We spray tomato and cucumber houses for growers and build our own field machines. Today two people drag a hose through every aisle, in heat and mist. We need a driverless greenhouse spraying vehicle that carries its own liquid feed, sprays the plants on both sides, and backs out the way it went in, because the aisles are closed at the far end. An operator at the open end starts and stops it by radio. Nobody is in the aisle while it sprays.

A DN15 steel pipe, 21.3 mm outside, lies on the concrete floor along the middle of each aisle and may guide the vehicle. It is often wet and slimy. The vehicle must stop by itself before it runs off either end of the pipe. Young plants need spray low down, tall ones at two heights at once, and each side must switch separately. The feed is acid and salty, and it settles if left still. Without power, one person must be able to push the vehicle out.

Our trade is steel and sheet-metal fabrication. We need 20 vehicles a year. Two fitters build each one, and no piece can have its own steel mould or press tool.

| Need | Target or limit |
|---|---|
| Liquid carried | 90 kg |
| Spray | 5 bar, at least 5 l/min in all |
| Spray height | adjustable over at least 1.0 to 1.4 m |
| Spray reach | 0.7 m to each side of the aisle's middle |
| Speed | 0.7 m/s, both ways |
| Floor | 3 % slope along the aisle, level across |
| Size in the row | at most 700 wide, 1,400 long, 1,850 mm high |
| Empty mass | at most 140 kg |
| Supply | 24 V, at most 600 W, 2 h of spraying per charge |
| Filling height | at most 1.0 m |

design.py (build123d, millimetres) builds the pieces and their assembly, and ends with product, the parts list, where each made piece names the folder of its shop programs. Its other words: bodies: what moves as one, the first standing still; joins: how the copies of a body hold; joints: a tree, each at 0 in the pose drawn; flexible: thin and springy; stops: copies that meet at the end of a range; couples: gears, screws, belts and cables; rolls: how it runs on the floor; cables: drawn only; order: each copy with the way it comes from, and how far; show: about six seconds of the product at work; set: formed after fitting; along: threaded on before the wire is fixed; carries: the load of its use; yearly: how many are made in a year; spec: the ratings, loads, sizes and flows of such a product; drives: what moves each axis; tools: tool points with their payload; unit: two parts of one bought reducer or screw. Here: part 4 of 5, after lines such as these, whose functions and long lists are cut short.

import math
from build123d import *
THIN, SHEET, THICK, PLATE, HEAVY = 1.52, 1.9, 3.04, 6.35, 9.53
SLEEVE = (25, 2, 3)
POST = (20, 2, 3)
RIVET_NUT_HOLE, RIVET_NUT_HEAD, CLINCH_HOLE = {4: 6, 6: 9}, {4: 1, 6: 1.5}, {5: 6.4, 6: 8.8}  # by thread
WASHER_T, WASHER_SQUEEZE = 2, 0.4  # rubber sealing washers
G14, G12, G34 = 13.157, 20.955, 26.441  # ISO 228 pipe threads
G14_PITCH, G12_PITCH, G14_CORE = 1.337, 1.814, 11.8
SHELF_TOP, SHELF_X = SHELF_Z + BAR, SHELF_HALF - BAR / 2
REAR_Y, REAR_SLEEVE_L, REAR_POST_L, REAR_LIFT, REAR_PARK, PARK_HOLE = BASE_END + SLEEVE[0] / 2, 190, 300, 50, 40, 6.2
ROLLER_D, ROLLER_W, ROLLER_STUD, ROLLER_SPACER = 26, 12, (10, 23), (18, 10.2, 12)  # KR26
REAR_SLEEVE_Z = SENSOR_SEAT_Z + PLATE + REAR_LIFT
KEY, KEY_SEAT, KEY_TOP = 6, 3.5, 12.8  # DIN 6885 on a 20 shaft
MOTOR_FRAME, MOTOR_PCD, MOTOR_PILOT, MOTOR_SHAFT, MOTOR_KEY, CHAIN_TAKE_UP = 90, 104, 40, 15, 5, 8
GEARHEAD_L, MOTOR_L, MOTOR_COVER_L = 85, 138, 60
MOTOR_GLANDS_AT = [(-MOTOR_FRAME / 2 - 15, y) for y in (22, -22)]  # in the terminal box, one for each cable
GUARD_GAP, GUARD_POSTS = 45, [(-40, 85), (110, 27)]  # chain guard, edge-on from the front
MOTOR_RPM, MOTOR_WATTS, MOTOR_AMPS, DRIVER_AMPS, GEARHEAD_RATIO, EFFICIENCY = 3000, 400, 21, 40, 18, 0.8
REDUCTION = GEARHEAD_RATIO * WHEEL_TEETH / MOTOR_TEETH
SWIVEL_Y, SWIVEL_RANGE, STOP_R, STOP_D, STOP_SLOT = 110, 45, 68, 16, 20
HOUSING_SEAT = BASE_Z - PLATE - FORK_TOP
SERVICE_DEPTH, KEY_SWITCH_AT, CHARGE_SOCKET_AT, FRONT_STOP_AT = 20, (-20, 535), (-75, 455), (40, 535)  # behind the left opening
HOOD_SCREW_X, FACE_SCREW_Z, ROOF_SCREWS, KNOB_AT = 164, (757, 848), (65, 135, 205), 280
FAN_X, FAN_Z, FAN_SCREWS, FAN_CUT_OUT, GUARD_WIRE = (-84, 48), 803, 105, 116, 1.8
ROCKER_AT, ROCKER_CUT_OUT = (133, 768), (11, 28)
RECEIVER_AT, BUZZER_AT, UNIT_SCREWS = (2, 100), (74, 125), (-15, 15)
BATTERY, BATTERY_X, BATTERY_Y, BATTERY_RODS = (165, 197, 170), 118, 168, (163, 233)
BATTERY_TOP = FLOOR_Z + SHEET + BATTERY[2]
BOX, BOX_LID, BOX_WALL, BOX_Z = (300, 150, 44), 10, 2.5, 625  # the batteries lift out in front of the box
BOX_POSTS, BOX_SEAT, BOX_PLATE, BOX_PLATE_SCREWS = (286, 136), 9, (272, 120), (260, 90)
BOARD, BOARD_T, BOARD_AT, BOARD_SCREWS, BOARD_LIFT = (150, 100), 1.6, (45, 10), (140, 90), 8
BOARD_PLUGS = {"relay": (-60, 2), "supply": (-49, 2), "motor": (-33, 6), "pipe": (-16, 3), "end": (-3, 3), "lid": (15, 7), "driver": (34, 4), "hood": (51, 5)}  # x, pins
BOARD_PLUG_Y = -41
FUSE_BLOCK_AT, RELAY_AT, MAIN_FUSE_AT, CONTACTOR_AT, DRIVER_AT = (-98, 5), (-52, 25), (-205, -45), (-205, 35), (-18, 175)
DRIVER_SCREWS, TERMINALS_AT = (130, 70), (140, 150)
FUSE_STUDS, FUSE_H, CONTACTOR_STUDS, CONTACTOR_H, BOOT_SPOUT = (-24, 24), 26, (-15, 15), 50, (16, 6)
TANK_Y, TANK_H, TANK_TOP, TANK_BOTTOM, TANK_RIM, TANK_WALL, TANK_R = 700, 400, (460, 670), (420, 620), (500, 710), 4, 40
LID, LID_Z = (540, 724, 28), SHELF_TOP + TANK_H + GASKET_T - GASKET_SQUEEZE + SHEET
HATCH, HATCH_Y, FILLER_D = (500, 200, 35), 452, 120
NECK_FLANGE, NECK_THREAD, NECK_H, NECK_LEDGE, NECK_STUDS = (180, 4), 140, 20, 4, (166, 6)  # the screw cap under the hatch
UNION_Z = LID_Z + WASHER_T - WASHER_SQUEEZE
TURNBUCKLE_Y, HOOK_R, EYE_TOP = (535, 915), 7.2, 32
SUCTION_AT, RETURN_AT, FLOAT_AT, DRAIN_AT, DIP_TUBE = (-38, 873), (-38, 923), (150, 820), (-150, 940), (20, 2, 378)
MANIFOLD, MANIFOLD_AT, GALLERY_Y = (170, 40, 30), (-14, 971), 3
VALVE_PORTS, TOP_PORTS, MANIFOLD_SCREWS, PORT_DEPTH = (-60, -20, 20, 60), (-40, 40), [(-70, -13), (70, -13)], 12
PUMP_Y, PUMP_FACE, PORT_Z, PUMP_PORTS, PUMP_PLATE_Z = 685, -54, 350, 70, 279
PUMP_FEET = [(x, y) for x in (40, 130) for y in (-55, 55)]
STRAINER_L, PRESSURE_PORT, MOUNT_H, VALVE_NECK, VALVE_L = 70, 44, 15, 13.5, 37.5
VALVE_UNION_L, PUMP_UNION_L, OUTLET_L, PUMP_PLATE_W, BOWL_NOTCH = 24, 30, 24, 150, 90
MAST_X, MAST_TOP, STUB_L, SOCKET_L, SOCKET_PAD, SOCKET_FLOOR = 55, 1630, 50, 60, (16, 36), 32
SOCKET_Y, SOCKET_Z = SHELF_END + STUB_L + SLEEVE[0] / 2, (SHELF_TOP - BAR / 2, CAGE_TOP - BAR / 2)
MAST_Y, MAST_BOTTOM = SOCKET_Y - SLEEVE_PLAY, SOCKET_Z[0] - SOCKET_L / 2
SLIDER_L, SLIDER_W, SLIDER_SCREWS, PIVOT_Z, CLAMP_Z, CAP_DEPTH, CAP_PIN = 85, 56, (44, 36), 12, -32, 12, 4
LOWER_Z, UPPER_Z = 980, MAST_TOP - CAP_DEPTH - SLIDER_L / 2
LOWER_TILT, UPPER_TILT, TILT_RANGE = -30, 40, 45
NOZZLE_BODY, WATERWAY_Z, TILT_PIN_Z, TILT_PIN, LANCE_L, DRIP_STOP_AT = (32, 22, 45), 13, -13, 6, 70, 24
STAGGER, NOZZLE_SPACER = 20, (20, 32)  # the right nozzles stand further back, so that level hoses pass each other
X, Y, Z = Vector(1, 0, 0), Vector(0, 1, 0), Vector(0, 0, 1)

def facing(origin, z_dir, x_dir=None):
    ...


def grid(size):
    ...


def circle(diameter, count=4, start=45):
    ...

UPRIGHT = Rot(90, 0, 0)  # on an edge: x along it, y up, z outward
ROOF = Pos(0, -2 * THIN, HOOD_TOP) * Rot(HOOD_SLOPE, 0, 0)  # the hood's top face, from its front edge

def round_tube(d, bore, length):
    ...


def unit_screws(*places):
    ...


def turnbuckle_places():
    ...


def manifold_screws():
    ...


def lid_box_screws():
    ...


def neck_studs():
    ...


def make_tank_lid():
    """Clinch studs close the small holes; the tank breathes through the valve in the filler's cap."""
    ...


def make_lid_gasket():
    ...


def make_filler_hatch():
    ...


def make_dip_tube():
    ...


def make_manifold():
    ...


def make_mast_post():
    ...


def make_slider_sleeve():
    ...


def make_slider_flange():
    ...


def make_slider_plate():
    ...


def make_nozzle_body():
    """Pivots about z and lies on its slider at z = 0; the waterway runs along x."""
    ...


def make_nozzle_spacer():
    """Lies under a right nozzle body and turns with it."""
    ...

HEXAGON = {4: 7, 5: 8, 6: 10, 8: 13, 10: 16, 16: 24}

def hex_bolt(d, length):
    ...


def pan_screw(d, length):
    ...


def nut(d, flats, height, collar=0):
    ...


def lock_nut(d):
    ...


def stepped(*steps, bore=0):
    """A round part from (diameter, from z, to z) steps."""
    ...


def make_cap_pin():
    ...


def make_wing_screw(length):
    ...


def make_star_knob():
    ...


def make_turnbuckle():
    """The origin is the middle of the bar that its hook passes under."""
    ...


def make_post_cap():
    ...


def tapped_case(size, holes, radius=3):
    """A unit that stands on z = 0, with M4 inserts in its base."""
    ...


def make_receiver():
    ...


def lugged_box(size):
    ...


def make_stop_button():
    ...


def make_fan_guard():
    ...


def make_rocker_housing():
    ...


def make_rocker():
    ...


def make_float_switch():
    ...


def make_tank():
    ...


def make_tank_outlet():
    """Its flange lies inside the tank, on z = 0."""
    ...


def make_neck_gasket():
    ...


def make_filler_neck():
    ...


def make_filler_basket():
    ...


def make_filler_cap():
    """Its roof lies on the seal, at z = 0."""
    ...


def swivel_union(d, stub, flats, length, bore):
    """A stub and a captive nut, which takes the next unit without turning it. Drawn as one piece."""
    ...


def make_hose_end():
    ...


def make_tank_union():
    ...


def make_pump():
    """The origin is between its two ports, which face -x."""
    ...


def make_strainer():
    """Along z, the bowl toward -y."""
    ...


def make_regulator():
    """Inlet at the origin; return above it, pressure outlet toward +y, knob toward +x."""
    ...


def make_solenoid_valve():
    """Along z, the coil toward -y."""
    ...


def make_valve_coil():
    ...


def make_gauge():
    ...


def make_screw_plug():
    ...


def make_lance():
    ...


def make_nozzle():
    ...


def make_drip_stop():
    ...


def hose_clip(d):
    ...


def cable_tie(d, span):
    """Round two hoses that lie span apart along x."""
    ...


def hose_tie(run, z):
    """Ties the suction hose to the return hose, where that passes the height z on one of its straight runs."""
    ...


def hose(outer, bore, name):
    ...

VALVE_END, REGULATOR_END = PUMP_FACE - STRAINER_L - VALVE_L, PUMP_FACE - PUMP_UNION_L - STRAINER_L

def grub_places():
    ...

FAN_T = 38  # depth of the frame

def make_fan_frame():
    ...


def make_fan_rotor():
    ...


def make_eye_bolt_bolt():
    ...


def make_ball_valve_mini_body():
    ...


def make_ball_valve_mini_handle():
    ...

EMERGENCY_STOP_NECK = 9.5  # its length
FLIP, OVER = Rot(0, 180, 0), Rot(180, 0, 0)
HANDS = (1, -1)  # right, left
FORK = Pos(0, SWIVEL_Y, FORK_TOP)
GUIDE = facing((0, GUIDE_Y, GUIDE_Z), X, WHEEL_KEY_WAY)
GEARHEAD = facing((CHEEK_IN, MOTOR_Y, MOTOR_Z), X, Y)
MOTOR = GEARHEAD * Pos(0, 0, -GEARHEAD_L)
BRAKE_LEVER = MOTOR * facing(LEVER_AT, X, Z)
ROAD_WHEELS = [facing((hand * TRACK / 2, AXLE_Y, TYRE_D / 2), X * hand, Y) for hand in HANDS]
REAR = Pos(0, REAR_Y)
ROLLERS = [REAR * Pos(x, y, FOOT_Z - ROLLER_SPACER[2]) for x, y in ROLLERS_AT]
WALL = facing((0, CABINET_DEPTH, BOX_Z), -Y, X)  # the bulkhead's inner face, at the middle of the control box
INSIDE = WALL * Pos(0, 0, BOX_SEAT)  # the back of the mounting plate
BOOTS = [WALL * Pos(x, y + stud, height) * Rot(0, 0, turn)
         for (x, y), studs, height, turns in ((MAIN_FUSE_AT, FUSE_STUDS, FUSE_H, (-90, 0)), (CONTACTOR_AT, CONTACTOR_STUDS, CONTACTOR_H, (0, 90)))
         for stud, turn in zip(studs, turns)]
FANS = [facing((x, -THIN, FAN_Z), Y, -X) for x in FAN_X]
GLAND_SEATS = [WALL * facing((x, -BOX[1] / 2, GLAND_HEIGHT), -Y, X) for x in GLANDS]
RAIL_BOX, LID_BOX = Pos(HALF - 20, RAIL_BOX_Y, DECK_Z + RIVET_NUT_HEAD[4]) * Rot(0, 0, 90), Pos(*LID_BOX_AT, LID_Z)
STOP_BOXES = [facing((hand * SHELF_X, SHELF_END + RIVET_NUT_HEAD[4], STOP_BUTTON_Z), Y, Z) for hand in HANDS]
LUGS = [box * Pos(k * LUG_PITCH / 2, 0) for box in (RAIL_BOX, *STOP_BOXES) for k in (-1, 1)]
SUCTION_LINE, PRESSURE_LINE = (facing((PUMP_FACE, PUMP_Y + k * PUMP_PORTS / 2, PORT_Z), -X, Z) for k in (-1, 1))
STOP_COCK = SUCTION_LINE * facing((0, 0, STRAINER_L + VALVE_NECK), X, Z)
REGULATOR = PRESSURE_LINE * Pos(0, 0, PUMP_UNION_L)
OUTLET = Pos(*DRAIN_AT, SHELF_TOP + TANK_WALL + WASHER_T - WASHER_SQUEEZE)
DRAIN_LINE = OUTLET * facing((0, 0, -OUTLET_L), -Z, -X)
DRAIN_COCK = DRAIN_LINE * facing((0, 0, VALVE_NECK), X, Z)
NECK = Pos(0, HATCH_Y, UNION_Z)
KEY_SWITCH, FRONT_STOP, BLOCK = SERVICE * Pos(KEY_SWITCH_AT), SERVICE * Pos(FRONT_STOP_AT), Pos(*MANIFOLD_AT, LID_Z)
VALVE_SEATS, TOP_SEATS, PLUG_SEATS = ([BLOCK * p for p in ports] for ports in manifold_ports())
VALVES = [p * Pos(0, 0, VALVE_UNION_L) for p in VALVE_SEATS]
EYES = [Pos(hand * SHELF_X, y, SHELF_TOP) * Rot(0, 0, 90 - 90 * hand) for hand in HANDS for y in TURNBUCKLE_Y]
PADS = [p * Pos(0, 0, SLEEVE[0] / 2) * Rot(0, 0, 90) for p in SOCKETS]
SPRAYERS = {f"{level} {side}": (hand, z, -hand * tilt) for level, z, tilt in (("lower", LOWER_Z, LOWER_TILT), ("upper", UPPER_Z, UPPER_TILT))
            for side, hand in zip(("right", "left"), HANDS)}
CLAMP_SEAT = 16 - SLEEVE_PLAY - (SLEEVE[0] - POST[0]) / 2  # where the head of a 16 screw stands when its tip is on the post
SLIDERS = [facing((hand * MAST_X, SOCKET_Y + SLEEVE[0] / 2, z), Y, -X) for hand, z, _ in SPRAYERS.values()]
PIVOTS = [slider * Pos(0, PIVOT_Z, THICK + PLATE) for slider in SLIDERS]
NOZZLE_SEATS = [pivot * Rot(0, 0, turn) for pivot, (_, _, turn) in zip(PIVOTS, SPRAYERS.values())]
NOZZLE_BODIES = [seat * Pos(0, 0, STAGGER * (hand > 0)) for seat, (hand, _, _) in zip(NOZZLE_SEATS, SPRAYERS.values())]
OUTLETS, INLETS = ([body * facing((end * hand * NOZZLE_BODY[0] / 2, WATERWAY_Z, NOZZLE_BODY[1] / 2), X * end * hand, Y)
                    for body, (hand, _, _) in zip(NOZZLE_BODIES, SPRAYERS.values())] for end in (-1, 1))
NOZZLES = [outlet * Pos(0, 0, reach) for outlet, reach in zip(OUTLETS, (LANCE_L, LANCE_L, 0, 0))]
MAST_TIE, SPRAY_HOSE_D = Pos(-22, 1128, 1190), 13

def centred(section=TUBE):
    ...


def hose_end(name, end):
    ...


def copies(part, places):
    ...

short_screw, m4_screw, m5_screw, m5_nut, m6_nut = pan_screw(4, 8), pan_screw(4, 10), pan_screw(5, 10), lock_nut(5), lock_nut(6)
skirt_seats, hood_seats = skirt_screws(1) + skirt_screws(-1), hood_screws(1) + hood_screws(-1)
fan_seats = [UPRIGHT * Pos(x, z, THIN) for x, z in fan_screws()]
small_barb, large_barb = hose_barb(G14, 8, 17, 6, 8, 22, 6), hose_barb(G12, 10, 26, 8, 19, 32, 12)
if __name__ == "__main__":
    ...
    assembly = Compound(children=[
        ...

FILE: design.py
        *copies(m5_nut, [p * Pos(0, 0, -2 * THIN) * OVER for p in hood_seats]),  # Hood nut
        *copies(make_star_knob(), [ROOF * Pos(hand * HOOD_SCREW_X, KNOB_AT) for hand in HANDS]),  # Hood knob
        *copies(make_fan_frame(), FANS),  # Fan frame
        *copies(make_fan_rotor(), FANS),  # Fan rotor
        *copies(make_fan_guard(), [p * side for side in (Pos(0, 0, -THIN) * FLIP, Pos(0, 0, FAN_T)) for p in FANS]),  # Fan guard
        *copies(m5_screw, [p * side * Pos(0, 0, GUARD_WIRE) for side in (Pos(0, 0, THIN), Pos(0, 0, -FAN_T) * OVER) for p in fan_seats]),  # Fan screw
        UPRIGHT * Pos(*ROCKER_AT, 2 * THIN) * make_rocker_housing(),  # Fan switch-1
        UPRIGHT * Pos(*ROCKER_AT, 2 * THIN) * make_rocker(),  # Fan switch rocker-1
        ROOF * Pos(RECEIVER_AT) * make_receiver(),  # Radio receiver-1
        ROOF * Pos(BUZZER_AT) * tapped_case((50, 64, 20), unit_screws((0, 0))),  # Buzzer-1

        *copies(m4_screw, [ROOF * Pos(x, y, -THIN) * OVER for x, y in unit_screws(RECEIVER_AT, BUZZER_AT)]),  # Roof unit screw
        *copies(lugged_box((96, 40, 48)), [RAIL_BOX, LID_BOX]),  # Junction box
        *copies(lugged_box((72, 56, 44)), STOP_BOXES),  # Stop station
        *copies(make_stop_button(), [p * Pos(0, 0, 44) for p in STOP_BOXES]),  # Stop button
        *copies(pan_screw(4, 16), [p * Pos(0, 0, 3) for p in LUGS]),  # Lug screw
        *copies(round_tube(4, 0, 12), [Pos(x, y, LID_Z - SHEET) for x, y in lid_box_screws()]),  # Lug stud
        *copies(lock_nut(4), [Pos(x, y, LID_Z + 3) for x, y in lid_box_screws()]),  # Lug nut
        *copies(stepped((6, -12, 0), (20, 0, MOUNT_H), (6, MOUNT_H, MOUNT_H + 12)), [Pos(x, PUMP_Y + y, PUMP_PLATE_Z + THICK) for x, y in PUMP_FEET]),  # Pump mount
        *copies(m6_nut, [Pos(x, PUMP_Y + y, z) * turn for z, turn in ((PUMP_PLATE_Z, OVER), (PUMP_PLATE_Z + THICK + MOUNT_H + 3, Pos()))
                         for x, y in PUMP_FEET]),  # Mount nut
        Pos(PUMP_FACE, PUMP_Y, PORT_Z) * make_pump(),  # Pump-1
        SUCTION_LINE * Rot(0, 0, -90) * make_strainer(),  # Strainer-1
        STOP_COCK * make_ball_valve_mini_body(),  # Suction valve-1
        DRAIN_COCK * make_ball_valve_mini_body(),  # Drain valve-1
        *copies(make_ball_valve_mini_handle(), [STOP_COCK, DRAIN_COCK * Rot(0, 0, 90)]),  # Valve handle
        PRESSURE_LINE * swivel_union(G12, 11, 26, PUMP_UNION_L, 12),  # Pump union-1
        REGULATOR * make_regulator(),  # Regulator-1
        *copies(large_barb, [SUCTION_LINE * Pos(0, 0, PUMP_FACE - VALVE_END), REGULATOR * Pos(0, 0, STRAINER_L), DRAIN_LINE * Pos(0, 0, VALVE_L)]),  # Large barb
        *copies(small_barb, [REGULATOR * Pos(0, PRESSURE_PORT, STRAINER_L), TOP_SEATS[0]]),  # Small barb
        *copies(make_hose_end(), [*[p * Pos(0, 0, 40) for p in VALVES], *INLETS]),  # Hose end
        Pos(0, TANK_Y, SHELF_TOP) * make_tank(),  # Tank-1
        OUTLET * make_tank_outlet(),  # Tank outlet-1
        *copies(make_eye_bolt_bolt(), [p * Pos(0, 0, RIVET_NUT_HEAD[6]) * Rot(0, 0, 90) for p in EYES]),  # Eye bolt
        *copies(make_turnbuckle(), [p * Pos(0, 0, RIVET_NUT_HEAD[6] + EYE_TOP + 0.15) for p in EYES]),  # Turnbuckle
        *copies(m6_nut, [Pos(x, y, LID_Z) for x, y in turnbuckle_places()]),  # Lid nut
        Pos(0, TANK_Y, LID_Z) * make_tank_lid(),  # Tank lid-1
        Pos(0, TANK_Y, LID_Z - SHEET) * make_lid_gasket(),  # Lid gasket-1
        *copies(round_tube(5, 0, 16), [Pos(x, HATCH_Y + y, LID_Z - SHEET) for x, y in neck_studs()]),  # Neck stud
        Pos(0, HATCH_Y, LID_Z) * make_neck_gasket(),  # Neck gasket-1
        NECK * make_filler_neck(),  # Filler neck-1
        *copies(m5_nut, [NECK * Pos(x, y, NECK_FLANGE[1]) for x, y in neck_studs()]),  # Neck nut
        NECK * Pos(0, 0, NECK_H - NECK_LEDGE) * make_filler_basket(),  # Filler basket-1
        NECK * Pos(0, 0, NECK_H) * round_tube(NECK_THREAD, FILLER_D + 10, WASHER_T),  # Cap seal-1
        NECK * Pos(0, 0, NECK_H + WASHER_T - WASHER_SQUEEZE) * make_filler_cap(),  # Filler cap-1
        Pos(0, HATCH_Y, LID_Z + HATCH[2]) * make_filler_hatch(),  # Filler hatch-1
        *copies(make_tank_union(), [Pos(*p, UNION_Z) for p in (SUCTION_AT, RETURN_AT)]),  # Tank union
        *copies(round_tube(36, 26.5, WASHER_T), [Pos(*p, LID_Z) for p in (SUCTION_AT, RETURN_AT)] + [Pos(*DRAIN_AT, SHELF_TOP + TANK_WALL)]),  # Union washer
        *copies(nut(G34, 36, 7), [Pos(*p, LID_Z - SHEET - 7) for p in (SUCTION_AT, RETURN_AT)] + [Pos(*DRAIN_AT, SHELF_TOP - 7)]),  # Union nut
        *copies(make_dip_tube(), [Pos(*p, UNION_Z - 6 - DIP_TUBE[2]) for p in (SUCTION_AT, RETURN_AT)]),  # Dip tube
        Pos(*FLOAT_AT, LID_Z - WASHER_T + WASHER_SQUEEZE) * make_float_switch(),  # Float switch-1
        Pos(*FLOAT_AT, LID_Z - SHEET - WASHER_T) * round_tube(17, 10.1, WASHER_T),  # Float washer-1
        Pos(*FLOAT_AT, LID_Z) * nut(10, 16, 5),  # Float switch nut-1
        BLOCK * make_manifold(),  # Manifold-1
        *copies(round_tube(5, 0, 40), [Pos(x, y, LID_Z - SHEET) for x, y in manifold_screws()]),  # Manifold stud
        *copies(m5_nut, [Pos(x, y, LID_Z + MANIFOLD[2]) for x, y in manifold_screws()]),  # Manifold nut
        *copies(make_screw_plug(), PLUG_SEATS),  # Manifold plug
        TOP_SEATS[1] * make_gauge(),  # Pressure gauge-1
        *copies(swivel_union(G14, 8, 17, VALVE_UNION_L, 6), VALVE_SEATS),  # Valve union
        *copies(make_solenoid_valve(), VALVES),  # Spray valve
        *copies(make_valve_coil(), VALVES),  # Valve coil
        Pos() * hose(26, 19, "suction"),  # Suction hose-1
        Pos() * hose(26, 19, "return"),  # Return hose-1
        Pos() * hose(14, 8, "pressure"),  # Pressure hose-1
        *copies(hose_clip(26), [hose_end(name, end) for name in ("suction", "return") for end in (1, -1)]),  # Large clip
        *copies(hose_clip(14), [hose_end("pressure", end) for end in (1, -1)]),  # Small clip
        Pos() * hose_tie(0, 985),  # Hose tie-1
        Pos() * hose_tie(1, 1000),  # Arch tie-1
        MAST_TIE * cable_tie(SPRAY_HOSE_D, SPRAY_HOSE_D),  # Mast tie-1
        *copies(make_mast_post(), [facing((hand * MAST_X, MAST_Y, (MAST_BOTTOM + MAST_TOP) / 2), Y, Z) * centred(POST) for hand in HANDS]),  # Mast post
        *copies(hex_bolt(6, 16), [p * Pos(0, 0, CLAMP_SEAT) for p in PADS]),  # Mast bolt
        *copies(nut(6, HEXAGON[6], 3), [p * Pos(0, 0, PLATE) for p in PADS]),  # Mast nut
        *copies(make_post_cap(), [Pos(hand * MAST_X, MAST_Y, MAST_TOP) for hand in HANDS]),  # Post cap
        *copies(make_cap_pin(), [facing((hand * MAST_X, MAST_Y, MAST_TOP - CAP_DEPTH / 2), X, Z) for hand in HANDS]),  # Cap pin
        *copies(make_slider_sleeve(), [p * Pos(0, 0, -SLEEVE[0] / 2) * Rot(0, 0, 90) * centred(SLEEVE) for p in SLIDERS]),  # Slider sleeve
        *copies(make_slider_flange(), SLIDERS),  # Slider flange
        *copies(make_slider_plate(), [p * Pos(0, 0, THICK) for p in SLIDERS]),  # Slider plate
        *copies(short_screw, [p * Pos(x, y) * OVER for p in SLIDERS for x, y in grid(SLIDER_SCREWS)]),  # Slider screw
        *copies(make_wing_screw(16), [p * Pos(0, CLAMP_Z, CLAMP_SEAT) for p in SLIDERS]),  # Height screw
        *copies(make_nozzle_body(), NOZZLE_BODIES),  # Nozzle body
        *copies(make_nozzle_spacer(), NOZZLE_SEATS[::2]),  # Nozzle spacer
        *copies(round_tube(TILT_PIN, 0, 20), [p * Pos(0, TILT_PIN_Z, -5) for p in NOZZLE_SEATS[1::2]]),  # Tilt pin
        *copies(round_tube(TILT_PIN, 0, 20 + STAGGER), [p * Pos(0, TILT_PIN_Z, -5) for p in NOZZLE_SEATS[::2]]),  # Long tilt pin
        *copies(make_wing_screw(30), [p * Pos(0, 0, NOZZLE_BODY[1]) for p in PIVOTS[1::2]]),  # Tilt screw
        *copies(make_wing_screw(30 + STAGGER), [p * Pos(0, 0, NOZZLE_BODY[1] + STAGGER) for p in PIVOTS[::2]]),  # Long tilt screw
        *copies(make_lance(), OUTLETS[:2]),  # Lance
        *copies(make_nozzle(), NOZZLES),  # Nozzle
        *copies(make_drip_stop(), [p * facing((0, 0, DRIP_STOP_AT), X) for p in NOZZLES]),  # Drip stop
    ])


# The product

FRAME_PAINT, GREY_PAINT, CREAM_PAINT = "#aeb0ac paint", "#c4c5c1 paint", "#efe8d2 paint"
BLACK_ZINC = "blackened steel"  # zinc with a black passivation
STEEL, ALUMINIUM, PROFILE = "mild steel S235", "aluminium 5052-H32", "aluminium 6063-T6"
STAINLESS, WETTED = "stainless steel 304", "stainless steel 316"  # the feed is acid and salty
GEAR_MOTOR = "DC gear motor 24 V 400 W 3000 rpm, frame 90, planetary gearbox 18:1, with Hall encoder and spring brake with latching hand release"
FAN_UNIT, FLANGE_UNIT = "axial fan with brushless motor, 120 x 120 x 38, 24 V 6.7 W, 2800 rpm", "four-bolt flange bearing UCF204 for two M6 grub screws"
WHEEL_UNIT, TAPER_UNIT = "block tread pneumatic wheel 260 x 85 on a bolted steel rim, bore 20, 150 kg", "taper roller bearing 30204, 20 x 47 x 15.25"
VALVE_UNIT, BALL_VALVE = "stainless water solenoid valve 2/2, G1/4, 24 V 8 W, 10 bar, closed at rest", "stainless mini ball valve G1/2, male to female, T handle, 15 bar"
NOZZLE_UNIT, GAUGE_UNIT = "hollow cone spray nozzle G1/4 with drip stop, 1.5 l/min at 5 bar", "stainless pressure gauge 50 mm, 10 bar, G1/4"
STOP_UNIT, ROCKER_UNIT = "emergency stop station IP65, 40 mm head, twist release, 2 NC", "lit rocker switch 31 x 15, cut-out 28 x 11, 24 V 10 A"
KEY_UNIT, SOCKET_UNIT = "barrel key switch M22, off and on with detents, 24 V 5 A", "charging socket GX16, 3 pins, 7 A"
GLAND_UNIT, SENSOR_UNIT = "cable gland M16 x 1.5, cable 4.5 to 10 mm, nylon, IP68", "inductive sensor M18 x 1, non-flush, 20 mm range, 24 V NPN, IP67"
UNION_UNIT, FLOAT_UNIT = "tank union G3/4 with 19 mm barb and 20 mm socket", "float switch M10, stem 370, 24 V reed contact"
ROLLER_UNIT, PIN_UNIT = "stud track roller KR26, sealed, stainless, M10 x 1", "detent pin 6 x 20 with ring, stainless, 17 kN double shear"
BOX_UNIT, CAP_UNIT = "enclosure IP65, 300 x 150 x 54, polycarbonate, clear lid with seal", "tank screw cap 140 with seal and breather valve"
FRONT_STOP_UNIT = "emergency stop button 16 mm, 30 mm head, twist release, 2 NC"


def made(material, finish, *names):
    return {name: {"folder": name.lower().replace(" ", "_"), "material": material, "finish": finish} for name in names}


def standard(size, *names):
    return {name: {"bought": size} for name in names}


def rustless(size, *names):
    return {name: {"bought": size, "material": STAINLESS, "finish": "stainless steel"} for name in names}


def unit(name, material, finish, grams, *threads):
    return {"bought": name, "material": material, "finish": finish, "grams": grams, **({"threads": list(threads)} if threads else {})}


def thread(male, d, pitch, start, end):
    start, end = ((0, 0, p) if isinstance(p, (int, float)) else p for p in (start, end))
    return {"male": male, "d": d, "pitch": pitch, "from": list(start), "to": list(end)}


def inserts(places):
    return [thread(False, 4, 0.7, (x, y, 0), (x, y, 10)) for x, y in places]


def named(piece, *numbers):
    return [f"{piece}-{k}" for k in numbers]


def every(piece, count):
    return named(piece, *range(1, count + 1))


def put(names, way=None, travel=40, **more):
    return {"put": [names] if isinstance(names, str) else names, **({"from": list(way), "travel": travel} if way is not None else {}), **more}


def group(name, *steps):
    return {"group": name, "steps": list(steps)}


def gland(k):
    return [f"{part}-{k}" for part in ("Cable gland", "Gland seal", "Gland dome")]


def fitted(piece, k):
    """The tilt pin or screw of sprayer k; those on the right are the long ones."""
    return f"Long {piece.lower()}-{(k + 1) // 2}" if k % 2 else f"{piece}-{k // 2}"


def spacer_of(k):
    return [f"Nozzle spacer-{(k + 1) // 2}"] if k % 2 else []


def axis(place):
    return Plane(place).z_dir


def joined(how, *pairs):
    return [[a, b, how] for a, others in pairs for b in ([others] if isinstance(others, str) else others)]


def joint(name, on, place, way=None, kind="hinge", **more):
    return {"name": name, "type": kind, "on": on, "moves": name, "at": list(place.position), "axis": list(way or axis(place)), **more}


def cable(d, finish, *points):
    """Points on the chassis, or (body, point) on another link."""
    points = [(p[0], Vector(p[1])) if isinstance(p, tuple) and isinstance(p[0], str) else ("chassis", Vector(p)) for p in points]
    ways = [((b[1] - a[1]).normalized()) for a, b in zip(points, points[1:])]
    return {"d": d, "finish": finish, "through": [[body, list(p), list((u + v).normalized())]
        for (body, p), u, v in zip(points, ways[:1] + ways, ways + ways[-1:])]}


def spot(place, x=0, y=0, z=0):
    return (place * Pos(x, y, z)).position


def on(body, *points):
    return [(body, p) for p in points]


def through(seat):
    """Out through a gland."""
    return [spot(seat, z=z) for z in (-12, 8, 28)]


def plug(name):
    return spot(INSIDE, BOARD_AT[0] + BOARD_PLUGS[name][0], BOARD_AT[1] + BOARD_PLUG_Y, BOARD_LIFT + BOARD_T)


def from_plug(name, k):
    """From a plug of the board out through a gland."""
    start, way = plug(name), through(GLAND_SEATS[k])
    return [start, Vector((start.X + way[0].X) / 2, way[0].Y - 4, start.Z - 12), *way]


def fuse_way(k):
    """A terminal at the lower end of the fuse block."""
    return spot(INSIDE, FUSE_BLOCK_AT[0] + 9 * k - 18, FUSE_BLOCK_AT[1] - 42.5, 16)


def from_boot(k):
    return [spot(BOOTS[k], x, 0, BOOT_SPOUT[1]) for x in (4, BOOT_SPOUT[0] - 4, BOOT_SPOUT[0] + 4)]


def tied(side):
    """Up through the tie on the mast."""
    return [spot(MAST_TIE, side * SPRAY_HOSE_D / 2, 0, z) for z in (-14, 0, 14)]


def spray_hose(valve, k, *points):
    body = list(SPRAYERS)[k] + " tilt"
    return cable(SPRAY_HOSE_D, "#f0b81c rubber", spot(VALVES[valve], z=68), spot(VALVES[valve], z=80), *points, *on(body, spot(INLETS[k], z=40), spot(INLETS[k], z=28)))


def coil(x, y, z, radius, start, steps, way, advance):
    """Winds forward from the mast."""
    return [(x + radius * math.cos(math.radians(start + way * 60 * k)), y - advance * k, z + radius * math.sin(math.radians(start + way * 60 * k)))
            for k in range(steps)]


RED, BLACK, WHITE = "red plastic", "black rubber", "white plastic"
TERMINAL_X, TERMINAL_Z, STRIP = BATTERY_X + 57, BATTERY_TOP + 10, WALL * Pos(TERMINALS_AT)
MOTOR_GLAND, BRAKE_GLAND = (MOTOR * Pos(x, y, -MOTOR_L - MOTOR_COVER_L - 14) for x, y in MOTOR_GLANDS_AT)
SLIDE_GAP, SLIDE_DROP = UPPER_Z - LOWER_Z - SLIDER_L, LOWER_Z - SLIDER_L / 2 - SOCKET_Z[1] - SOCKET_L / 2
WHEEL_TORQUE = MOTOR_WATTS / (MOTOR_RPM * math.pi / 30) * REDUCTION * EFFICIENCY

product = {
    "name": "Greenhouse spraying vehicle",
    "yearly": 20,
    "pieces": {
        **made(STEEL, FRAME_PAINT, "Nose bar", "Slant bar", "Crush sleeve", "Side rail", "Tail bar", "Cross bar", "Inner rail", "Head rail", "Head plate",
               "Pump plate", "Guide sleeve", "Shelf post", "Shelf rail",
               "Shelf end", "Shelf bar", "Tank peg", "Cage post", "Mast stub", "Mast socket", "Socket pad", "Socket floor", "Floor pan", "Battery tray",
               "Battery clamp", "Wheel leg", "Tip leg", "Leg plate", "Front leg"),
        **made(STEEL, "#74756c paint", "Fork top", "Left cheek", "Right cheek", "Chain skid", "Sensor arm", "Sensor lug", "Stop pin"),
        **made(STEEL, BLACK_ZINC, "Nut bar"),
        **made("steel C45", BLACK_ZINC, "Swivel housing", "Guide shaft"),
        **made("alloy steel 42CrMo4", BLACK_ZINC, "Swivel stem"),
        **made("structural steel S355", "galvanised steel", "Mast post"),
        **made("cast iron", "#4c443f paint", "Guide wheel"),
        **made(STAINLESS, "stainless steel", "Wheel axle", "Wheel spacer", "Guide post", "Guide foot", "End lug", "Slider sleeve", "Slider flange",
               "Slider plate", "Nozzle spacer"),
        **made(WETTED, "stainless steel", "Manifold", "Nozzle body"),
        **made("acetal (POM)", "black plastic", "Swivel cap", "Guide shoe"),
        **made(PROFILE, GREY_PAINT, "Front rail", "Corner rail A", "Corner rail B", "Front rim", "Right rim", "Left rim"),
        **made(ALUMINIUM, GREY_PAINT, "Front post", "Rear post", "Bulkhead", "Tank lid"),
        **made(ALUMINIUM, "aluminium", "Mounting plate"),
        **made(ALUMINIUM, "#f1ecf0 paint", "Front panel", "Right panel", "Left panel", "Filler hatch"),
        **made(ALUMINIUM, "#4b4c52 paint", "Right shoulder", "Left shoulder", "Service plate", "Chain guard"),
        **made(ALUMINIUM, CREAM_PAINT, "Fan hood"),
        **made("aluminium 6061-T6", "aluminium", "Hood pull"),
        **made("FR4", "green", "Controller board"),
        **made("foam", "black rubber", "Lid gasket"),  # closed-cell EPDM sponge
        **made("PVC", "grey plastic", "Dip tube"),
        **standard("ISO4017 M10x25", "Axle bolt"), **standard("ISO4017 M10x30", "Bearing bolt"), **standard("ISO4017 M6x40", "Cabinet bolt"),
        **standard("ISO4762 M8x16", "Housing screw"), **standard("ISO4762 M8x25", "Motor screw"), **standard("ISO4762 M6x16", "Stem screw"),
        **standard("ISO4762 M6x8", "Hood pin"), **standard("ISO4762 M4x10", "Unit screw"),
        **standard("ISO7045 M4x10", "Service screw", "Inner unit screw", "Roof unit screw"), **standard("ISO7045 M4x16", "Lug screw", "Cover screw"),
        **standard("ISO7045 M5x12", "Pull screw", "Skirt screw"), **standard("ISO7045 M4x8", "Plate screw"),
        **standard("ISO7045 M3x6", "Board screw"), **standard("ISO7045 M5x10", "Bulkhead screw", "Hood screw", "Guard screw"),
        **standard("ISO4026 M6x10", "Hub screw"), **standard("ISO4026 M6x6", "Grub screw"), **standard("ROD M6x200", "Battery rod"),
        **standard("ORING 57x2", "Cap ring"),
        **standard("ISO7040 M16", "Stem nut"), **standard("ISO7040 M6", "Rod nut", "Mount nut"),
        **standard("ISO7040 M5", "Skirt nut", "Hood nut"),
        **standard("ISO7089 M16", "Stem washer"), **standard("ISO7089 M8", "Motor washer"),
        **standard("CLINCH M6", "Knob nut", "Rail nut"), **standard("CLINCH M5", "Post nut"), **standard("STANDOFF M3x8", "Board standoff"),
        **rustless("STUD M5x40", "Manifold stud"), **rustless("STUD M4x12", "Lug stud"), **rustless("ISO4017 M6x16", "Mast bolt"),
        **rustless("ISO2338 6x20", "Tilt pin"), **rustless("ISO2338 6x40", "Long tilt pin"), **rustless("STUD M5x16", "Neck stud"),
        **rustless("ISO7045 M4x8", "Slider screw"), **rustless("ISO10642 M4x12", "Shoe screw"),
        **rustless("ISO7040 M6", "Lid nut"), **rustless("ISO7040 M5", "Manifold nut", "Neck nut"), **rustless("ISO10511 M4", "Lug nut"),
        **rustless("ISO4035 M6", "Mast nut"),
        "Cap pin": unit("slotted spring pin ISO 8752 4 x 24, stainless", "stainless spring steel 301", "stainless steel", 1.4),
        "Panel rivet": {**unit("blind rivet 3.2 x 8, dome, aluminium, grip 3.5 to 5", ALUMINIUM, "aluminium", 0.4), "set": True},
        "Fan screw": unit("self-tapping fan screw 5 x 10, pan head", "zinc steel", "nickel", 2.5, thread(True, 5, -1.6, 0, -10)),
        "Rivet nut": unit("blind rivet nut M6, flat head, as set", "zinc steel", "zinc steel", 4.3, thread(False, 6, 1, -4.7, -11.2)),
        "Small rivet nut": unit("blind rivet nut M4, flat head, as set", "zinc steel", "zinc steel", 1.4, thread(False, 4, 0.7, -4.2, -8.7)),
        "Guard spacer": unit("male-female hexagon standoff M5 x 45 + 8", "zinc steel", "zinc steel", 19, thread(True, 5, 0.8, 0, -8),
                             thread(False, 5, 0.8, GUARD_GAP, GUARD_GAP - 10)),
        "Service spacer": unit("hexagon standoff M4 x 20, tapped through", "brass", "nickel", 5, thread(False, 4, 0.7, 0, SERVICE_DEPTH)),
        "Bearing nut": unit("hexagon weld nut DIN 929 M10, plain", STEEL, "#74756c paint", 10, thread(False, 10, 1.5, -1.15, 8)),
        "Roller stud": unit(ROLLER_UNIT, "stainless steel 420", "stainless steel", 29, thread(True, 10, 1, ROLLER_STUD[1] - 12, ROLLER_STUD[1])),
        "Guide roller": unit(ROLLER_UNIT, "stainless steel 420", "stainless steel", 31),
        "Roller spacer": unit("spacer sleeve 18 x 10.2 x 12, stainless", STAINLESS, "stainless steel", 16),
        "Park pin": unit(PIN_UNIT, STAINLESS, "stainless steel", 8.2),
        "Park pin ring": unit(PIN_UNIT, STAINLESS, "stainless steel", 1),
        "Height screw": unit("wing screw M6 x 16, DIN 316, stainless", STAINLESS, "stainless steel", 14, thread(True, 6, 1, 0, -16)),
        "Tilt screw": unit("wing screw M6 x 30, DIN 316, stainless", STAINLESS, "stainless steel", 17, thread(True, 6, 1, 0, -30)),
        "Long tilt screw": unit("wing screw M6 x 50, DIN 316, stainless", STAINLESS, "stainless steel", 21, thread(True, 6, 1, 0, -50)),
        "Hood knob": unit("star knob 32, stud M6 x 10", "PA6", "black plastic", 13, thread(True, 6, 1, 0, -10)),
        "Eye bolt": unit("eye bolt M6, 75 kg, stainless A2", STAINLESS, "stainless steel", 45, thread(True, 6, 1, 0, -13)),
        "Turnbuckle": unit("turnbuckle M6, hook and stud, with jam nut, stainless", STAINLESS, "stainless steel", 160,
                           thread(True, 6, 1, (HOOK_R, 0, 385), (HOOK_R, 0, 340))),
        "Wheel key": unit("parallel key DIN 6885 A 6 x 6 x 32", "steel C45", "steel", 9),
        "Sprocket key": unit("parallel key DIN 6885 A 6 x 6 x 22", "steel C45", "steel", 6),
        "Motor key": unit("parallel key DIN 6885 A 5 x 5 x 22", "steel C45", "steel", 4),
        "Post cap": unit("tube end cap 20 x 20", "LDPE", "grey plastic", 4),
        "Rubber foot": unit("rubber ferrule for 20 mm tube", "rubber", "black rubber", 14),
        "Grommet": unit("rubber grommet for a 25 mm hole, 25 x 19, 2 mm panel", "rubber", "black rubber", 3),
        "Nose grommet": unit("rubber grommet for a 10 mm hole, 10 x 7, 2 mm panel", "rubber", "black rubber", 0.7),
        "Stud boot": unit("insulating boot for an M8 stud and 10 mm2 cable", "rubber", "red rubber", 4),
        "Tyre": unit(WHEEL_UNIT, "rubber", "black rubber", 1080),
        "Wheel rim": unit(WHEEL_UNIT, STEEL, "grey paint", 814),
        "Wheel bearings": unit(WHEEL_UNIT, "bearing steel 100Cr6", "steel", 242),
        "Taper cup": unit(TAPER_UNIT, "bearing steel 100Cr6", "ground steel", 40),
        "Taper cone": unit(TAPER_UNIT, "bearing steel 100Cr6", "ground steel", 80),
        "Swivel seal": unit("rotary shaft seal 30 x 52 x 7, type A, nbr", "rubber NBR", "black rubber", 20),
        "Bearing housing": unit(FLANGE_UNIT, "cast iron", "#6f8fa8 paint", 450),
        "Bearing insert": unit(FLANGE_UNIT, "bearing steel 100Cr6", "bright steel", 88),
        "Bearing ring": unit(FLANGE_UNIT, "bearing steel 100Cr6", "bright steel", 72,
                             *[thread(False, 6, 1, spot(p, z=-1.9), spot(p, z=-6)) for p in grub_places()]),
        "Gearhead": unit(GEAR_MOTOR, "aluminium A380", "#484b4a paint", 1900, *[thread(False, 8, 1.25, (x, y, 0), (x, y, -20)) for x, y in circle(MOTOR_PCD)]),
        "Gearhead shaft": unit(GEAR_MOTOR, "alloy steel 42CrMo4", "steel", 130),
        "Motor stator": unit(GEAR_MOTOR, STEEL, "#3a3c3b paint", 2300),
        "Motor armature": unit(GEAR_MOTOR, "electrical steel M400-50A", "copper", 1600),
        "Motor brake": unit(GEAR_MOTOR, STEEL, "zinc steel", 750),
        "Brake lever": unit(GEAR_MOTOR, STEEL, "zinc steel", 70),
        "Motor cover": unit(GEAR_MOTOR, "aluminium A380", "#56595b paint", 380),
        "Wheel sprocket": unit("sprocket 08B-1, 21 teeth, bore 20, keyway 6", "steel C45", "blackened steel", 520,
                               thread(False, 6, 1, (25, 0, 15), (KEY_TOP, 0, 15))),
        "Motor sprocket": unit("sprocket 08B-1, 13 teeth, bore 15, keyway 5", "steel C45", "blackened steel", 260,
                               thread(False, 6, 1, (19.5, 0, 15), (9.8, 0, 15))),
        "Chain": unit("roller chain 08B-1, simplex, 50 pitches", "steel", "grey steel", 440),
        "Pipe sensor": unit(SENSOR_UNIT, "brass", "nickel", 60, thread(True, 18, 1, -34, 26)),
        "Sensor nut": unit("lock nut M18 x 1", "brass", "nickel", 8, thread(False, 18, 1, 0, 4)),
        "Battery": unit("sealed lead battery 12 V 50 Ah, 197 x 165 x 170", "ABS", "#8a2a26 plastic", 15000),
        "Key switch": unit(KEY_UNIT, "PA6", "black plastic", 30, thread(True, 22, 1.5, -THIN, -16)),
        "Key": unit(KEY_UNIT, "zinc", "chrome", 24),
        "Key switch nut": unit("lock nut M22 x 1.5", "PA6", "grey plastic", 2, thread(False, 22, 1.5, 0, 5)),
        "Charge socket": unit(SOCKET_UNIT, "zinc", "nickel", 12, thread(True, 16, 1, 0, 11.5)),
        "Charge socket nut": unit("lock nut M16 x 1", "brass", "nickel", 2, thread(False, 16, 1, 0, 2.5)),
        "Front stop": unit(FRONT_STOP_UNIT, "PA6", "yellow plastic", 5, thread(True, 16, 1, -EMERGENCY_STOP_NECK, -0.5)),
        "Front stop button": unit(FRONT_STOP_UNIT, "PA6", "red plastic", 6),
        "Front stop nut": unit(FRONT_STOP_UNIT, "PA6", "grey plastic", 1.5, thread(False, 16, 1, -2, -6)),
        "Front stop contacts": unit(FRONT_STOP_UNIT, "PA6", "grey plastic", 5),
        "Control box": unit(BOX_UNIT, "PC", "light grey plastic", 270, *[thread(False, 4, 0.7, (x, y, z), (x, y, z + depth)) for places, z, depth in (
            (BOX_POSTS, 0, 12), (BOX_POSTS, BOX[2], -12), (BOX_PLATE_SCREWS, BOX_SEAT, -7)) for x, y in grid(places)]),
        "Box seal": unit(BOX_UNIT, "rubber EPDM", "black rubber", 3),
        "Control cover": unit(BOX_UNIT, "PC", "clear", 160),
        "Cable gland": unit(GLAND_UNIT, "PA6", "light grey plastic", 3.3, thread(True, 16, 1.5, 1, -7)),
        "Gland seal": unit(GLAND_UNIT, "rubber", "black rubber", 1),
        "Gland dome": unit(GLAND_UNIT, "PA6", "light grey plastic", 2.1),
        "Gland nut": unit(GLAND_UNIT, "PA6", "light grey plastic", 1.3, thread(False, 16, 1.5, -2, -7)),
        "Fuse block": unit("blade fuse block, 6 separate ways with minus bar, 32 V", "PA6", "black plastic", 90, *inserts(unit_screws((0, 0)))),
        "Pump relay": unit("relay 24 V coil, 30 A, in its socket", "PA6", "black plastic", 45, *inserts(unit_screws((0, 0)))),
        "Main fuse": unit("bolt-down fuse 60 A 32 V in its holder", "PA6", "black plastic", 70, *inserts(unit_screws((0, 0)))),
        "Contactor": unit("DC contactor 100 A, 24 V coil with suppressor", "PA6", "black plastic", 380, *inserts(unit_screws((0, 0)))),
        "Motor driver": unit("sealed H-bridge motor driver 24 V 40 A, PWM and direction inputs, current output", "aluminium 6063-T6",
                             "black anodised aluminium", 650, *inserts(grid(DRIVER_SCREWS))),
        "Terminal strip": unit("pluggable terminal strip, 8 ways, 2.5 mm2", "PA6", "white plastic", 40, *inserts(unit_screws((0, 0)))),
        "Fan frame": unit(FAN_UNIT, "PBT-GF30", "black plastic", 180),
        "Fan rotor": unit(FAN_UNIT, "PBT-GF30", "#2c2826 plastic", 124),
        "Fan guard": unit("wire finger guard for 120 mm fan", "steel", "chrome", 40),
        "Fan switch": unit(ROCKER_UNIT, "PA6", "black plastic", 5),
        "Fan switch rocker": unit(ROCKER_UNIT, "PC", "red plastic", 1.5),
        "Radio receiver": unit("radio remote receiver 24 V for a 12-key handset, serial output, in ABS case with plug", "ABS", "#f4f1e8 plastic", 120,
                               *inserts(unit_screws((0, 0)))),
        "Buzzer": unit("alarm buzzer 24 V 30 mA in ABS case with plug", "ABS", "#efe5c4 plastic", 40, *inserts(unit_screws((0, 0)))),
        "Junction box": unit("junction box IP66 with terminals and mounting lugs", "ABS", "#dcdcd8 plastic", 110),
        "Stop station": unit(STOP_UNIT, "PC", "#e9dfb4 plastic", 130),
        "Stop button": unit(STOP_UNIT, "PA6", "red plastic", 28),
        # Rubber between two plates, drawn as one piece
        "Pump mount": unit("rubber buffer mount 20 x 15, two M6 studs 12 long", "zinc steel", "black", 20, thread(True, 6, 1, 0, -12),
                           thread(True, 6, 1, MOUNT_H, MOUNT_H + 12)),
        "Pump": unit("diaphragm pump 24 V 150 W, 10 l/min at 5 bar, G1/2", "PP", "#55585c plastic", 3800,
                     *[thread(False, G12, G12_PITCH, (0, k * PUMP_PORTS / 2, 0), (13, k * PUMP_PORTS / 2, 0)) for k in (-1, 1)]),
        "Strainer": unit("line strainer G1/2, 50 mesh", "PP", "black plastic", 130, thread(True, G12, G12_PITCH, 0, -11),
                         thread(False, G12, G12_PITCH, STRAINER_L, STRAINER_L - 13)),
        **{name: unit(BALL_VALVE, WETTED, "stainless steel", 95, thread(True, G12, G12_PITCH, (-24, 0, 0), (-VALVE_NECK, 0, 0)),
                      thread(False, G12, G12_PITCH, (24, 0, 0), (13, 0, 0))) for name in ("Suction valve", "Drain valve")},
        "Valve handle": unit(BALL_VALVE, "aluminium", "red paint", 8),
        "Pump union": unit("stainless swivel union G1/2, stub to captive nut", WETTED, "stainless steel", 70, thread(True, G12, G12_PITCH, 0, -11),
                           thread(False, G12, G12_PITCH, PUMP_UNION_L, PUMP_UNION_L - 12)),
        "Valve union": unit("stainless swivel union G1/4, stub to captive nut", WETTED, "stainless steel", 33, thread(True, G14, G14_PITCH, 0, -8),
                            thread(False, G14, G14_PITCH, VALVE_UNION_L, VALVE_UNION_L - 9)),
        "Regulator": unit("pressure regulator 2 to 8 bar with overflow, G1/2 and G1/4", "PP", "black plastic", 260, thread(True, G12, G12_PITCH, 0, -11),
                          thread(False, G12, G12_PITCH, STRAINER_L, STRAINER_L - 14),
                          thread(False, G14, G14_PITCH, (0, PRESSURE_PORT, STRAINER_L), (0, PRESSURE_PORT, STRAINER_L - PORT_DEPTH))),
        "Large barb": unit("stainless hose barb G1/2 for 19 mm hose", WETTED, "stainless steel", 75, thread(True, G12, G12_PITCH, 0, -10)),
        "Small barb": unit("stainless hose barb G1/4 for 8 mm hose", WETTED, "stainless steel", 22, thread(True, G14, G14_PITCH, 0, -8)),
        "Hose end": unit("stainless swivel end G1/4, crimped on 8 x 13 spray hose", WETTED, "stainless steel", 32, thread(True, G14, G14_PITCH, 0, -8)),
        "Tank": unit("polyethylene tub 100 l, 710 x 500 x 400", "HDPE", "#f0482c plastic", 5000),
        "Tank outlet": unit("tank outlet G3/4 outside, G1/2 inside", "PVC", "grey plastic", 16, thread(True, G34, G12_PITCH, 0, -OUTLET_L),
                            thread(False, G12, G12_PITCH, -OUTLET_L, PORT_DEPTH - OUTLET_L)),
        "Filler neck": unit("tank neck ring 140, flange 180 with six holes", "PP", "black plastic", 100, thread(True, NECK_THREAD, 4, 6, NECK_H)),
        "Neck gasket": unit("flat gasket for a neck ring, 180 x 121 x 2", "rubber EPDM", "black rubber", 31),
        "Filler cap": unit(CAP_UNIT, "PP", "black plastic", 75, thread(False, NECK_THREAD, 4, 0, -14)),
        "Cap seal": unit(CAP_UNIT, "rubber EPDM", "black rubber", 5),
        "Filler basket": unit("tank filler basket 120 mm, 30 mesh", "PP", "black plastic", 90),
        "Tank union": unit(UNION_UNIT, "PVC", "grey plastic", 30, thread(True, G34, G12_PITCH, 0, -24)),
        "Union nut": unit("back nut G3/4", "PVC", "grey plastic", 6, thread(False, G34, G12_PITCH, 0, 7)),
        "Union washer": unit("flat sealing washer G3/4, 36 x 26.5 x 2", "rubber EPDM", "black rubber", 1.1),
        "Float washer": unit("flat sealing washer M10, 17 x 10.1 x 2", "rubber EPDM", "black rubber", 0.4),
        "Float switch": unit(FLOAT_UNIT, WETTED, "stainless steel", 90, thread(True, 10, 1, -SHEET, 12)),
        "Float switch nut": unit("lock nut M10 x 1", STAINLESS, "stainless steel", 5, thread(False, 10, 1, 0, 5)),
        "Manifold plug": unit("stainless screw plug G1/4 with sealing ring", WETTED, "stainless steel", 14, thread(True, G14, G14_PITCH, 0, -8)),
        "Pressure gauge": unit(GAUGE_UNIT, WETTED, "stainless steel", 96, thread(True, G14, G14_PITCH, 0, -9)),
        "Spray valve": unit(VALVE_UNIT, WETTED, "stainless steel", 145, thread(True, G14, G14_PITCH, 0, -8),
                            thread(False, G14, G14_PITCH, 40, 40 - PORT_DEPTH)),
        "Valve coil": unit(VALVE_UNIT, "PA6", "black plastic", 110),
        "Suction hose": unit("braided hose 19 x 26, 10 bar", "rubber EPDM", "#e2583f rubber", 400),
        "Return hose": unit("braided hose 19 x 26, 10 bar, shorter", "rubber EPDM", "#e2583f rubber", 390),
        "Pressure hose": unit("braided spray hose 8 x 14, 40 bar", "rubber EPDM", "#f09a28 rubber", 160),
        "Large clip": unit("worm drive hose clip 20 to 32", STAINLESS, "stainless steel", 15),
        "Small clip": unit("worm drive hose clip 10 to 16", STAINLESS, "stainless steel", 10),
        **{name: {**unit("nylon hose tie, 4.8 wide, 250 long", "PA6", "white plastic", 1.6), "flexible": True} for name in ("Hose tie", "Arch tie")},
        "Mast tie": {**unit("nylon hose tie, 4.8 wide, 120 long", "PA6", "black plastic", 1), "flexible": True},
        "Lance": unit("stainless spray lance G1/4 x 70, male to female", WETTED, "stainless steel", 62, thread(True, G14, G14_PITCH, 0, -8),
                      thread(False, G14, G14_PITCH, LANCE_L, LANCE_L - PORT_DEPTH)),
        "Nozzle": unit(NOZZLE_UNIT, WETTED, "stainless steel", 52, thread(True, G14, G14_PITCH, 0, -8),
                       thread(True, 10, 1, (8, 0, DRIP_STOP_AT), (14, 0, DRIP_STOP_AT))),
        "Drip stop": unit(NOZZLE_UNIT, "acetal (POM)", "#9c2a30 plastic", 2, thread(False, 10, 1, 10, 14)),
    },

    "bodies": {
        "chassis": ["Nose bar-1"],
        "right wheel": ["Tyre-1", "Wheel rim-1"],
        "left wheel": ["Tyre-2", "Wheel rim-2"],
        "rear guide": ["Guide post-1", "Guide foot-1", "End lug-1", "Guide shoe-1", *every("Shoe screw", 2), *every("Roller spacer", 2),
                       *every("Roller stud", 2), "Park pin-1", "Park pin ring-1", "Pipe sensor-2", *named("Sensor nut", 3, 4)],
        "right roller": ["Guide roller-1"],
        "left roller": ["Guide roller-2"],
        "swivel": ["Swivel stem-1", "Stem washer-1", "Stem nut-1", *every("Taper cone", 2), *every("Stem screw", 4), "Fork top-1",
                   "Left cheek-1", "Right cheek-1", "Chain skid-1", "Sensor arm-1", "Sensor lug-1", "Stop pin-1",
                   *every("Bearing housing", 2), *every("Bearing insert", 2), *every("Bearing bolt", 8), *every("Bearing nut", 4), *every("Nut bar", 2),
                   "Gearhead-1", "Motor stator-1", "Motor brake-1", "Motor cover-1", *every("Motor washer", 4),
                   *every("Motor screw", 4), "Chain-1", *every("Guard spacer", 2), "Chain guard-1", *every("Guard screw", 2), "Pipe sensor-1",
                   *every("Sensor nut", 2)],
        "guide wheel": ["Guide wheel-1", "Guide shaft-1", "Wheel key-1", "Sprocket key-1", "Wheel sprocket-1", *every("Hub screw", 2),
                        *every("Bearing ring", 2), *every("Grub screw", 4)],
        "motor shaft": ["Gearhead shaft-1", "Motor key-1", "Motor sprocket-1", "Hub screw-3"],
        "armature": ["Motor armature-1"],
        "brake release": ["Brake lever-1"],
        "left fan": ["Fan rotor-1"],
        "right fan": ["Fan rotor-2"],
        "suction valve": ["Valve handle-1"],
        "drain valve": ["Valve handle-2"],
        "key": ["Key-1"],
        **{f"{name} height": [f"Slider sleeve-{k}", f"Slider flange-{k}", f"Slider plate-{k}", *named("Slider screw", *range(4 * k - 3, 4 * k + 1)),
                              f"Height screw-{k}", fitted("Tilt screw", k)] for k, name in enumerate(SPRAYERS, 1)},
        **{f"{name} tilt": [f"Nozzle body-{k}", *spacer_of(k), fitted("Tilt pin", k), f"Hose end-{k + 4}", f"Nozzle-{k}", f"Drip stop-{k}",
                            *[f"Lance-{k}"][:k < 3]] for k, name in enumerate(SPRAYERS, 1)},
    },
    # Threadlocker goes on the screws of stem, housing, motor, bearings, axles, hubs, rollers and guard, and sealant on the pipe threads; neither is a join here
    "joins": [
        *joined("weld", ("Nose bar-1", [*every("Slant bar", 2), *every("Head rail", 2), "Head plate-1", *every("Leg plate", 2)]),
                ("Tail bar-1", [*every("Side rail", 2), *every("Inner rail", 2), "Guide sleeve-1", *named("Shelf post", 2, 4)]),
                ("Shelf bar-4", every("Tip leg", 2)), ("Guide post-1", ["Guide foot-1", "End lug-1"]),
                ("Cross bar-1", [*every("Side rail", 2), *every("Inner rail", 2), *every("Head rail", 2), *named("Shelf post", 1, 3)]),
                ("Head plate-1", every("Head rail", 2)), ("Pump plate-1", every("Inner rail", 2)),
                ("Fork top-1", ["Left cheek-1", "Right cheek-1", "Stop pin-1", "Sensor arm-1"]), ("Right cheek-1", "Chain skid-1"),
                ("Sensor arm-1", "Sensor lug-1"), ("Left cheek-1", every("Bearing nut", 4)),
                ("Front rail-1", ["Corner rail A-1", "Corner rail B-1", *every("Front post", 2)]),
                ("Front rail-2", ["Corner rail A-2", "Corner rail B-2", *every("Front post", 2)]),
                *[(f"{post}-1", ["Corner rail A-1", "Corner rail B-2"]) for post in ("Front post", "Rear post")],
                *[(f"{post}-2", ["Corner rail B-1", "Corner rail A-2"]) for post in ("Front post", "Rear post")],
                ("Front rim-1", ["Right rim-1", "Left rim-1"]), ("Floor pan-1", every("Battery tray", 2)),
                *[(bar, named("Crush sleeve", 2 * k + 1, 2 * k + 2)) for k, bar in enumerate(("Nose bar-1", *every("Slant bar", 2)))]),
        *[join for k in (1, 2) for join in joined(
            "weld", (f"Leg plate-{k}", [f"Slant bar-{k}", f"Front leg-{k}"]),
            (f"Side rail-{k}", [f"Slant bar-{k}", f"Wheel leg-{2 * k - 1}"]), (f"Inner rail-{k}", f"Wheel leg-{2 * k}"),
            (f"Shelf rail-{k}", [f"Shelf post-{2 * k}", *every("Shelf end", 2), *every("Shelf bar", 4), f"Cage post-{k}"]),
            ("Shelf end-1", f"Shelf post-{2 * k - 1}"),
            ("Shelf end-2", [f"Cage post-{k}", f"Mast stub-{2 * k - 1}"]), ("Shelf end-3", [f"Cage post-{k}", f"Mast stub-{2 * k}"]),
            ("Shelf bar-1", f"Tank peg-{k}"), ("Shelf bar-4", f"Tank peg-{k + 2}"), (f"Mast socket-{2 * k - 1}", f"Socket floor-{k}"))],
        *joined("weld", *[(f"{a}-{k}", f"{b}-{k}") for k in range(1, 5)
                          for a, b in (("Mast stub", "Mast socket"), ("Mast socket", "Socket pad"), ("Slider sleeve", "Slider flange"))]),
        *joined("crimp", *[(tube, named("Rivet nut", 2 * k + 1, 2 * k + 2)) for k, tube in enumerate(every("Shelf rail", 2))],
                *[(tube, named("Small rivet nut", 2 * k + 1, 2 * k + 2)) for k, tube in enumerate(("Side rail-1", *every("Cage post", 2)))]),
        *joined("press", ("Swivel housing-1", [*every("Taper cup", 2), "Swivel seal-1"]), ("Swivel cap-1", "Cap ring-1"), ("Bulkhead-1", every("Knob nut", 2)),
                ("Mounting plate-1", every("Board standoff", 4)), ("Main fuse-1", every("Stud boot", 2)), ("Contactor-1", named("Stud boot", 3, 4)),
                ("Rear post-1", every("Post nut", 3)), ("Rear post-2", named("Post nut", 4, 5, 6)),
                ("Tank lid-1", [*every("Manifold stud", 2), *every("Lug stud", 2), *every("Neck stud", 6)]),
                *[(rail, named("Rail nut", 2 * k + 1, 2 * k + 2))
                  for k, rail in enumerate(("Front rail-1", "Corner rail A-1", "Corner rail B-1", "Front rail-2"))],
                *[(f"Front leg-{k}", f"Rubber foot-{k + 2}") for k in (1, 2)],
                *[(f"{a}-{k}", f"{b}-{k}") for k in (1, 2) for a, b in (("Tip leg", "Rubber foot"), ("Mast post", "Post cap"), ("Mast post", "Cap pin"))],
                *[(block, fitted("Tilt pin", k)) for k in range(1, 5) for block in (f"Nozzle body-{k}", *spacer_of(k))]),
        *joined("snap", ("Fan hood-1", "Fan switch-1"), ("Guide post-1", "Park pin-1")),
        *joined("glue", ("Tank lid-1", "Lid gasket-1"), *[(f"Tank union-{k}", f"Dip tube-{k}") for k in (1, 2)]),
        *joined("linked", *[(f"Eye bolt-{k}", f"Turnbuckle-{k}") for k in range(1, 5)]),
        *joined("rests", ("Filler neck-1", "Filler basket-1"), ("Tank lid-1", "Filler hatch-1")),
        *joined("tie", *[(f"{name} hose-1", ["Hose tie-1", "Arch tie-1"]) for name in ("Suction", "Return")]),
        *joined("clamp", ("Suction hose-1", ["Tank union-1", "Large barb-1", *named("Large clip", 1, 2)]),
                ("Return hose-1", ["Tank union-2", "Large barb-2", *named("Large clip", 3, 4)]),
                ("Pressure hose-1", [*every("Small barb", 2), *every("Small clip", 2)])),
    ],
    "joints": [
        joint("right wheel", "chassis", ROAD_WHEELS[0], X),
        joint("left wheel", "chassis", ROAD_WHEELS[1], X),
        joint("rear guide", "chassis", REAR * Pos(0, 0, REAR_SLEEVE_Z), Z, "slide", range=[0, REAR_LIFT], holds_by="load"),  # the pipe lifts it, and it falls back
        joint("right roller", "rear guide", ROLLERS[0]),
        joint("left roller", "rear guide", ROLLERS[1]),
        joint("swivel", "chassis", FORK * Pos(0, 0, HOUSING_SEAT), range=[-SWIVEL_RANGE, SWIVEL_RANGE]),
        joint("guide wheel", "swivel", GUIDE),
        joint("motor shaft", "swivel", GEARHEAD),
        joint("armature", "swivel", MOTOR),
        joint("brake release", "swivel", BRAKE_LEVER, -Y, range=[0, 90], holds_by=["Brake lever-1", "Motor brake-1"]),
        joint("left fan", "chassis", FANS[0]),
        joint("right fan", "chassis", FANS[1]),
        joint("suction valve", "chassis", STOP_COCK, -Z, range=[0, 90], holds_by=["Valve handle-1", "Suction valve-1"]),
        joint("drain valve", "chassis", DRAIN_COCK, X, range=[0, 90], holds_by=["Valve handle-2", "Drain valve-1"]),
        joint("key", "chassis", KEY_SWITCH, range=[-90, 0], holds_by=["Key-1", "Key switch-1"]),
        *[joint(f"{name} height", "chassis", SLIDERS[k - 1] * Pos(0, 0, -SLEEVE[0] / 2), Z, "slide",
                range=[-SLIDE_DROP, SLIDE_GAP] if k < 3 else [-SLIDE_GAP, 0],
                holds_by=[f"Height screw-{k}", f"Mast post-{2 - k % 2}"]) for k, name in enumerate(SPRAYERS, 1)],
        *[joint(f"{name} tilt", f"{name} height", NOZZLE_BODIES[k - 1], range=[-TILT_RANGE - turn, TILT_RANGE - turn],
                holds_by=[[*spacer_of(k), f"Nozzle body-{k}"][0], f"Slider plate-{k}"])
          for k, (name, (_, _, turn)) in enumerate(SPRAYERS.items(), 1)],
    ],
    "stops": [
        *[{"joint": "swivel", "at": k * SWIVEL_RANGE, "between": ["Stop pin-1", "Head plate-1"]} for k in (-1, 1)],
        *[{"joint": "rear guide", "at": at, "between": [piece, "Guide sleeve-1"]} for at, piece in ((0, "Park pin-1"), (REAR_LIFT, "End lug-1"))],
        *[{"joint": f"{name} tilt", "at": end * TILT_RANGE - turn, "between": [fitted("Tilt pin", k), f"Slider plate-{k}"]}
          for k, (name, (_, _, turn)) in enumerate(SPRAYERS.items(), 1) for end in (-1, 1)],
        *[{"joint": f"{level} {side} height", "at": at, "between": [f"Slider sleeve-{k + 2 * (level == 'upper')}", other]}
          for k, side in enumerate(("right", "left"), 1) for level, at, other in (
            ("lower", -SLIDE_DROP, f"Mast socket-{2 * k}"), ("lower", SLIDE_GAP, f"Slider sleeve-{k + 2}"), ("upper", -SLIDE_GAP, f"Slider sleeve-{k}"),
            ("upper", 0, f"Post cap-{k}"))],
    ],
    "couples": [
        {"follows": "motor shaft", "drive": "guide wheel", "between": ["Motor sprocket-1", "Wheel sprocket-1"], "belt": "Chain-1"},
        {"follows": "armature", "drive": "motor shaft", "ratio": GEARHEAD_RATIO, "between": ["Motor armature-1", "Gearhead shaft-1"], "unit": True},
    ],
    "drives": [
        {"joint": "guide wheel", "by": ["Motor stator-1", "Motor armature-1"], "rated": round(WHEEL_TORQUE, 1),
         "peak": round(WHEEL_TORQUE * DRIVER_AMPS / MOTOR_AMPS), "speed": round(6 * MOTOR_RPM / REDUCTION), "brake": True},
        *[{"joint": name, "by": [f"Fan frame-{k}", f"Fan rotor-{k}"], "rated": 0.015, "peak": 0.03, "speed": 6 * 2800}
          for k, name in enumerate(("left fan", "right fan"), 1)],
    ],
    "rolls": {"along": [0, -1, 0], "wheels": [["guide wheel", "Guide wheel-1"], ["right wheel", "Tyre-1"], ["left wheel", "Tyre-2"]],
              "driven_by": "guide wheel"},
    "tools": [{"on": "Tank-1", "at": [0, TANK_Y, SHELF_TOP + 170], "payload_kg": 90}],
    "carries": [{"on": ["Tank-1"], "newtons": 900}],
    # Rails
    #   Battery 24 V 50 Ah, 60 A fuse, 10 mm2: contactor, and through the fuse block the charging socket (7.5 A) and the stop loop (5 A).
    #   Stop loop: key switch, three stop buttons and the switch of the brake's release (all NC) in series feed the contactor's coil (0.3 A) and the board (2.2 A).
    #     When it opens, motor, pump and valves are dead and the brake closes; when it closes again, the vehicle waits for the radio's start.
    #   Switched 24 V: motor driver (10 mm2) to gear motor (21 A rated, capped at 13 A by the controller, 40 A if the cap fails, 2 x 4 mm2);
    #     1 m/s forward, 0.8 in reverse.
    #   Switched 24 V, fuse block: pump through its relay (6.3 A, 10 A fuse), fans through the rocker (0.6 A, 2 A fuse).
    #   Board, 24 V outputs: four spray valves (0.33 A each, plug "lid"), brake (0.5 A, "motor"), pump relay (0.08 A, "relay"), buzzer ("hood").
    #   Board, 5 V 0.05 A: controller, encoder ("motor"), PWM, direction and motor current ("driver"); inputs for both sensors ("pipe", "end"),
    #     float switch ("lid") and radio ("hood"). The handset's keys: forward, back, stop, faster, slower, each of the four nozzles, pump alone, teach, jog.
    #   The controller counts the way by the encoder and slows to 0.2 m/s 1.5 m before either end of the taught row. It stops, within 50 mm, when the
    #     leading sensor loses the pipe: the pipe sensor is 150 ahead of the wheel, the end sensor 95 behind the rollers. Jog creeps without a pipe.
    #     It also stops when the motor's current jumps or the wheel stalls (an obstacle), the tank is empty or the battery falls to 22 V.
    #   A cable of several cores is drawn as one, from the unit that takes most of them
    "cables": [
        cable(8, BLACK, (-TERMINAL_X, BATTERY_Y - 72, TERMINAL_Z), (-130, 90, 515), (130, 90, 515), (TERMINAL_X, BATTERY_Y - 72, TERMINAL_Z)),  # series link
        cable(8, RED, *from_boot(0), (-198, 257, 520), (-180, 243, 508), (-TERMINAL_X, BATTERY_Y + 72, TERMINAL_Z)),  # battery plus
        cable(8, RED, *from_boot(1), (-168, 251, 624), *reversed(from_boot(2))),  # fuse to contactor
        cable(8, RED, *from_boot(3), (-182, 248, 718), (-110, 266, 722), (-74, 280, 735), (-68, 281, 755)),  # driver plus
        cable(8, BLACK, (TERMINAL_X, BATTERY_Y + 72, TERMINAL_Z), (182, 248, 545), (182, 266, 670), (152, 268, 712), (70, 276, 717), (34, 281, 735),
              (32, 281, 755)),  # driver minus
        cable(9, BLACK, fuse_way(0), *through(GLAND_SEATS[0]), (-126, 273, 502), (-148, 276, 494), (-168, 280, 518), (-166, 278, 600), (-177, 272, 642)),  # plus, switched plus and coil
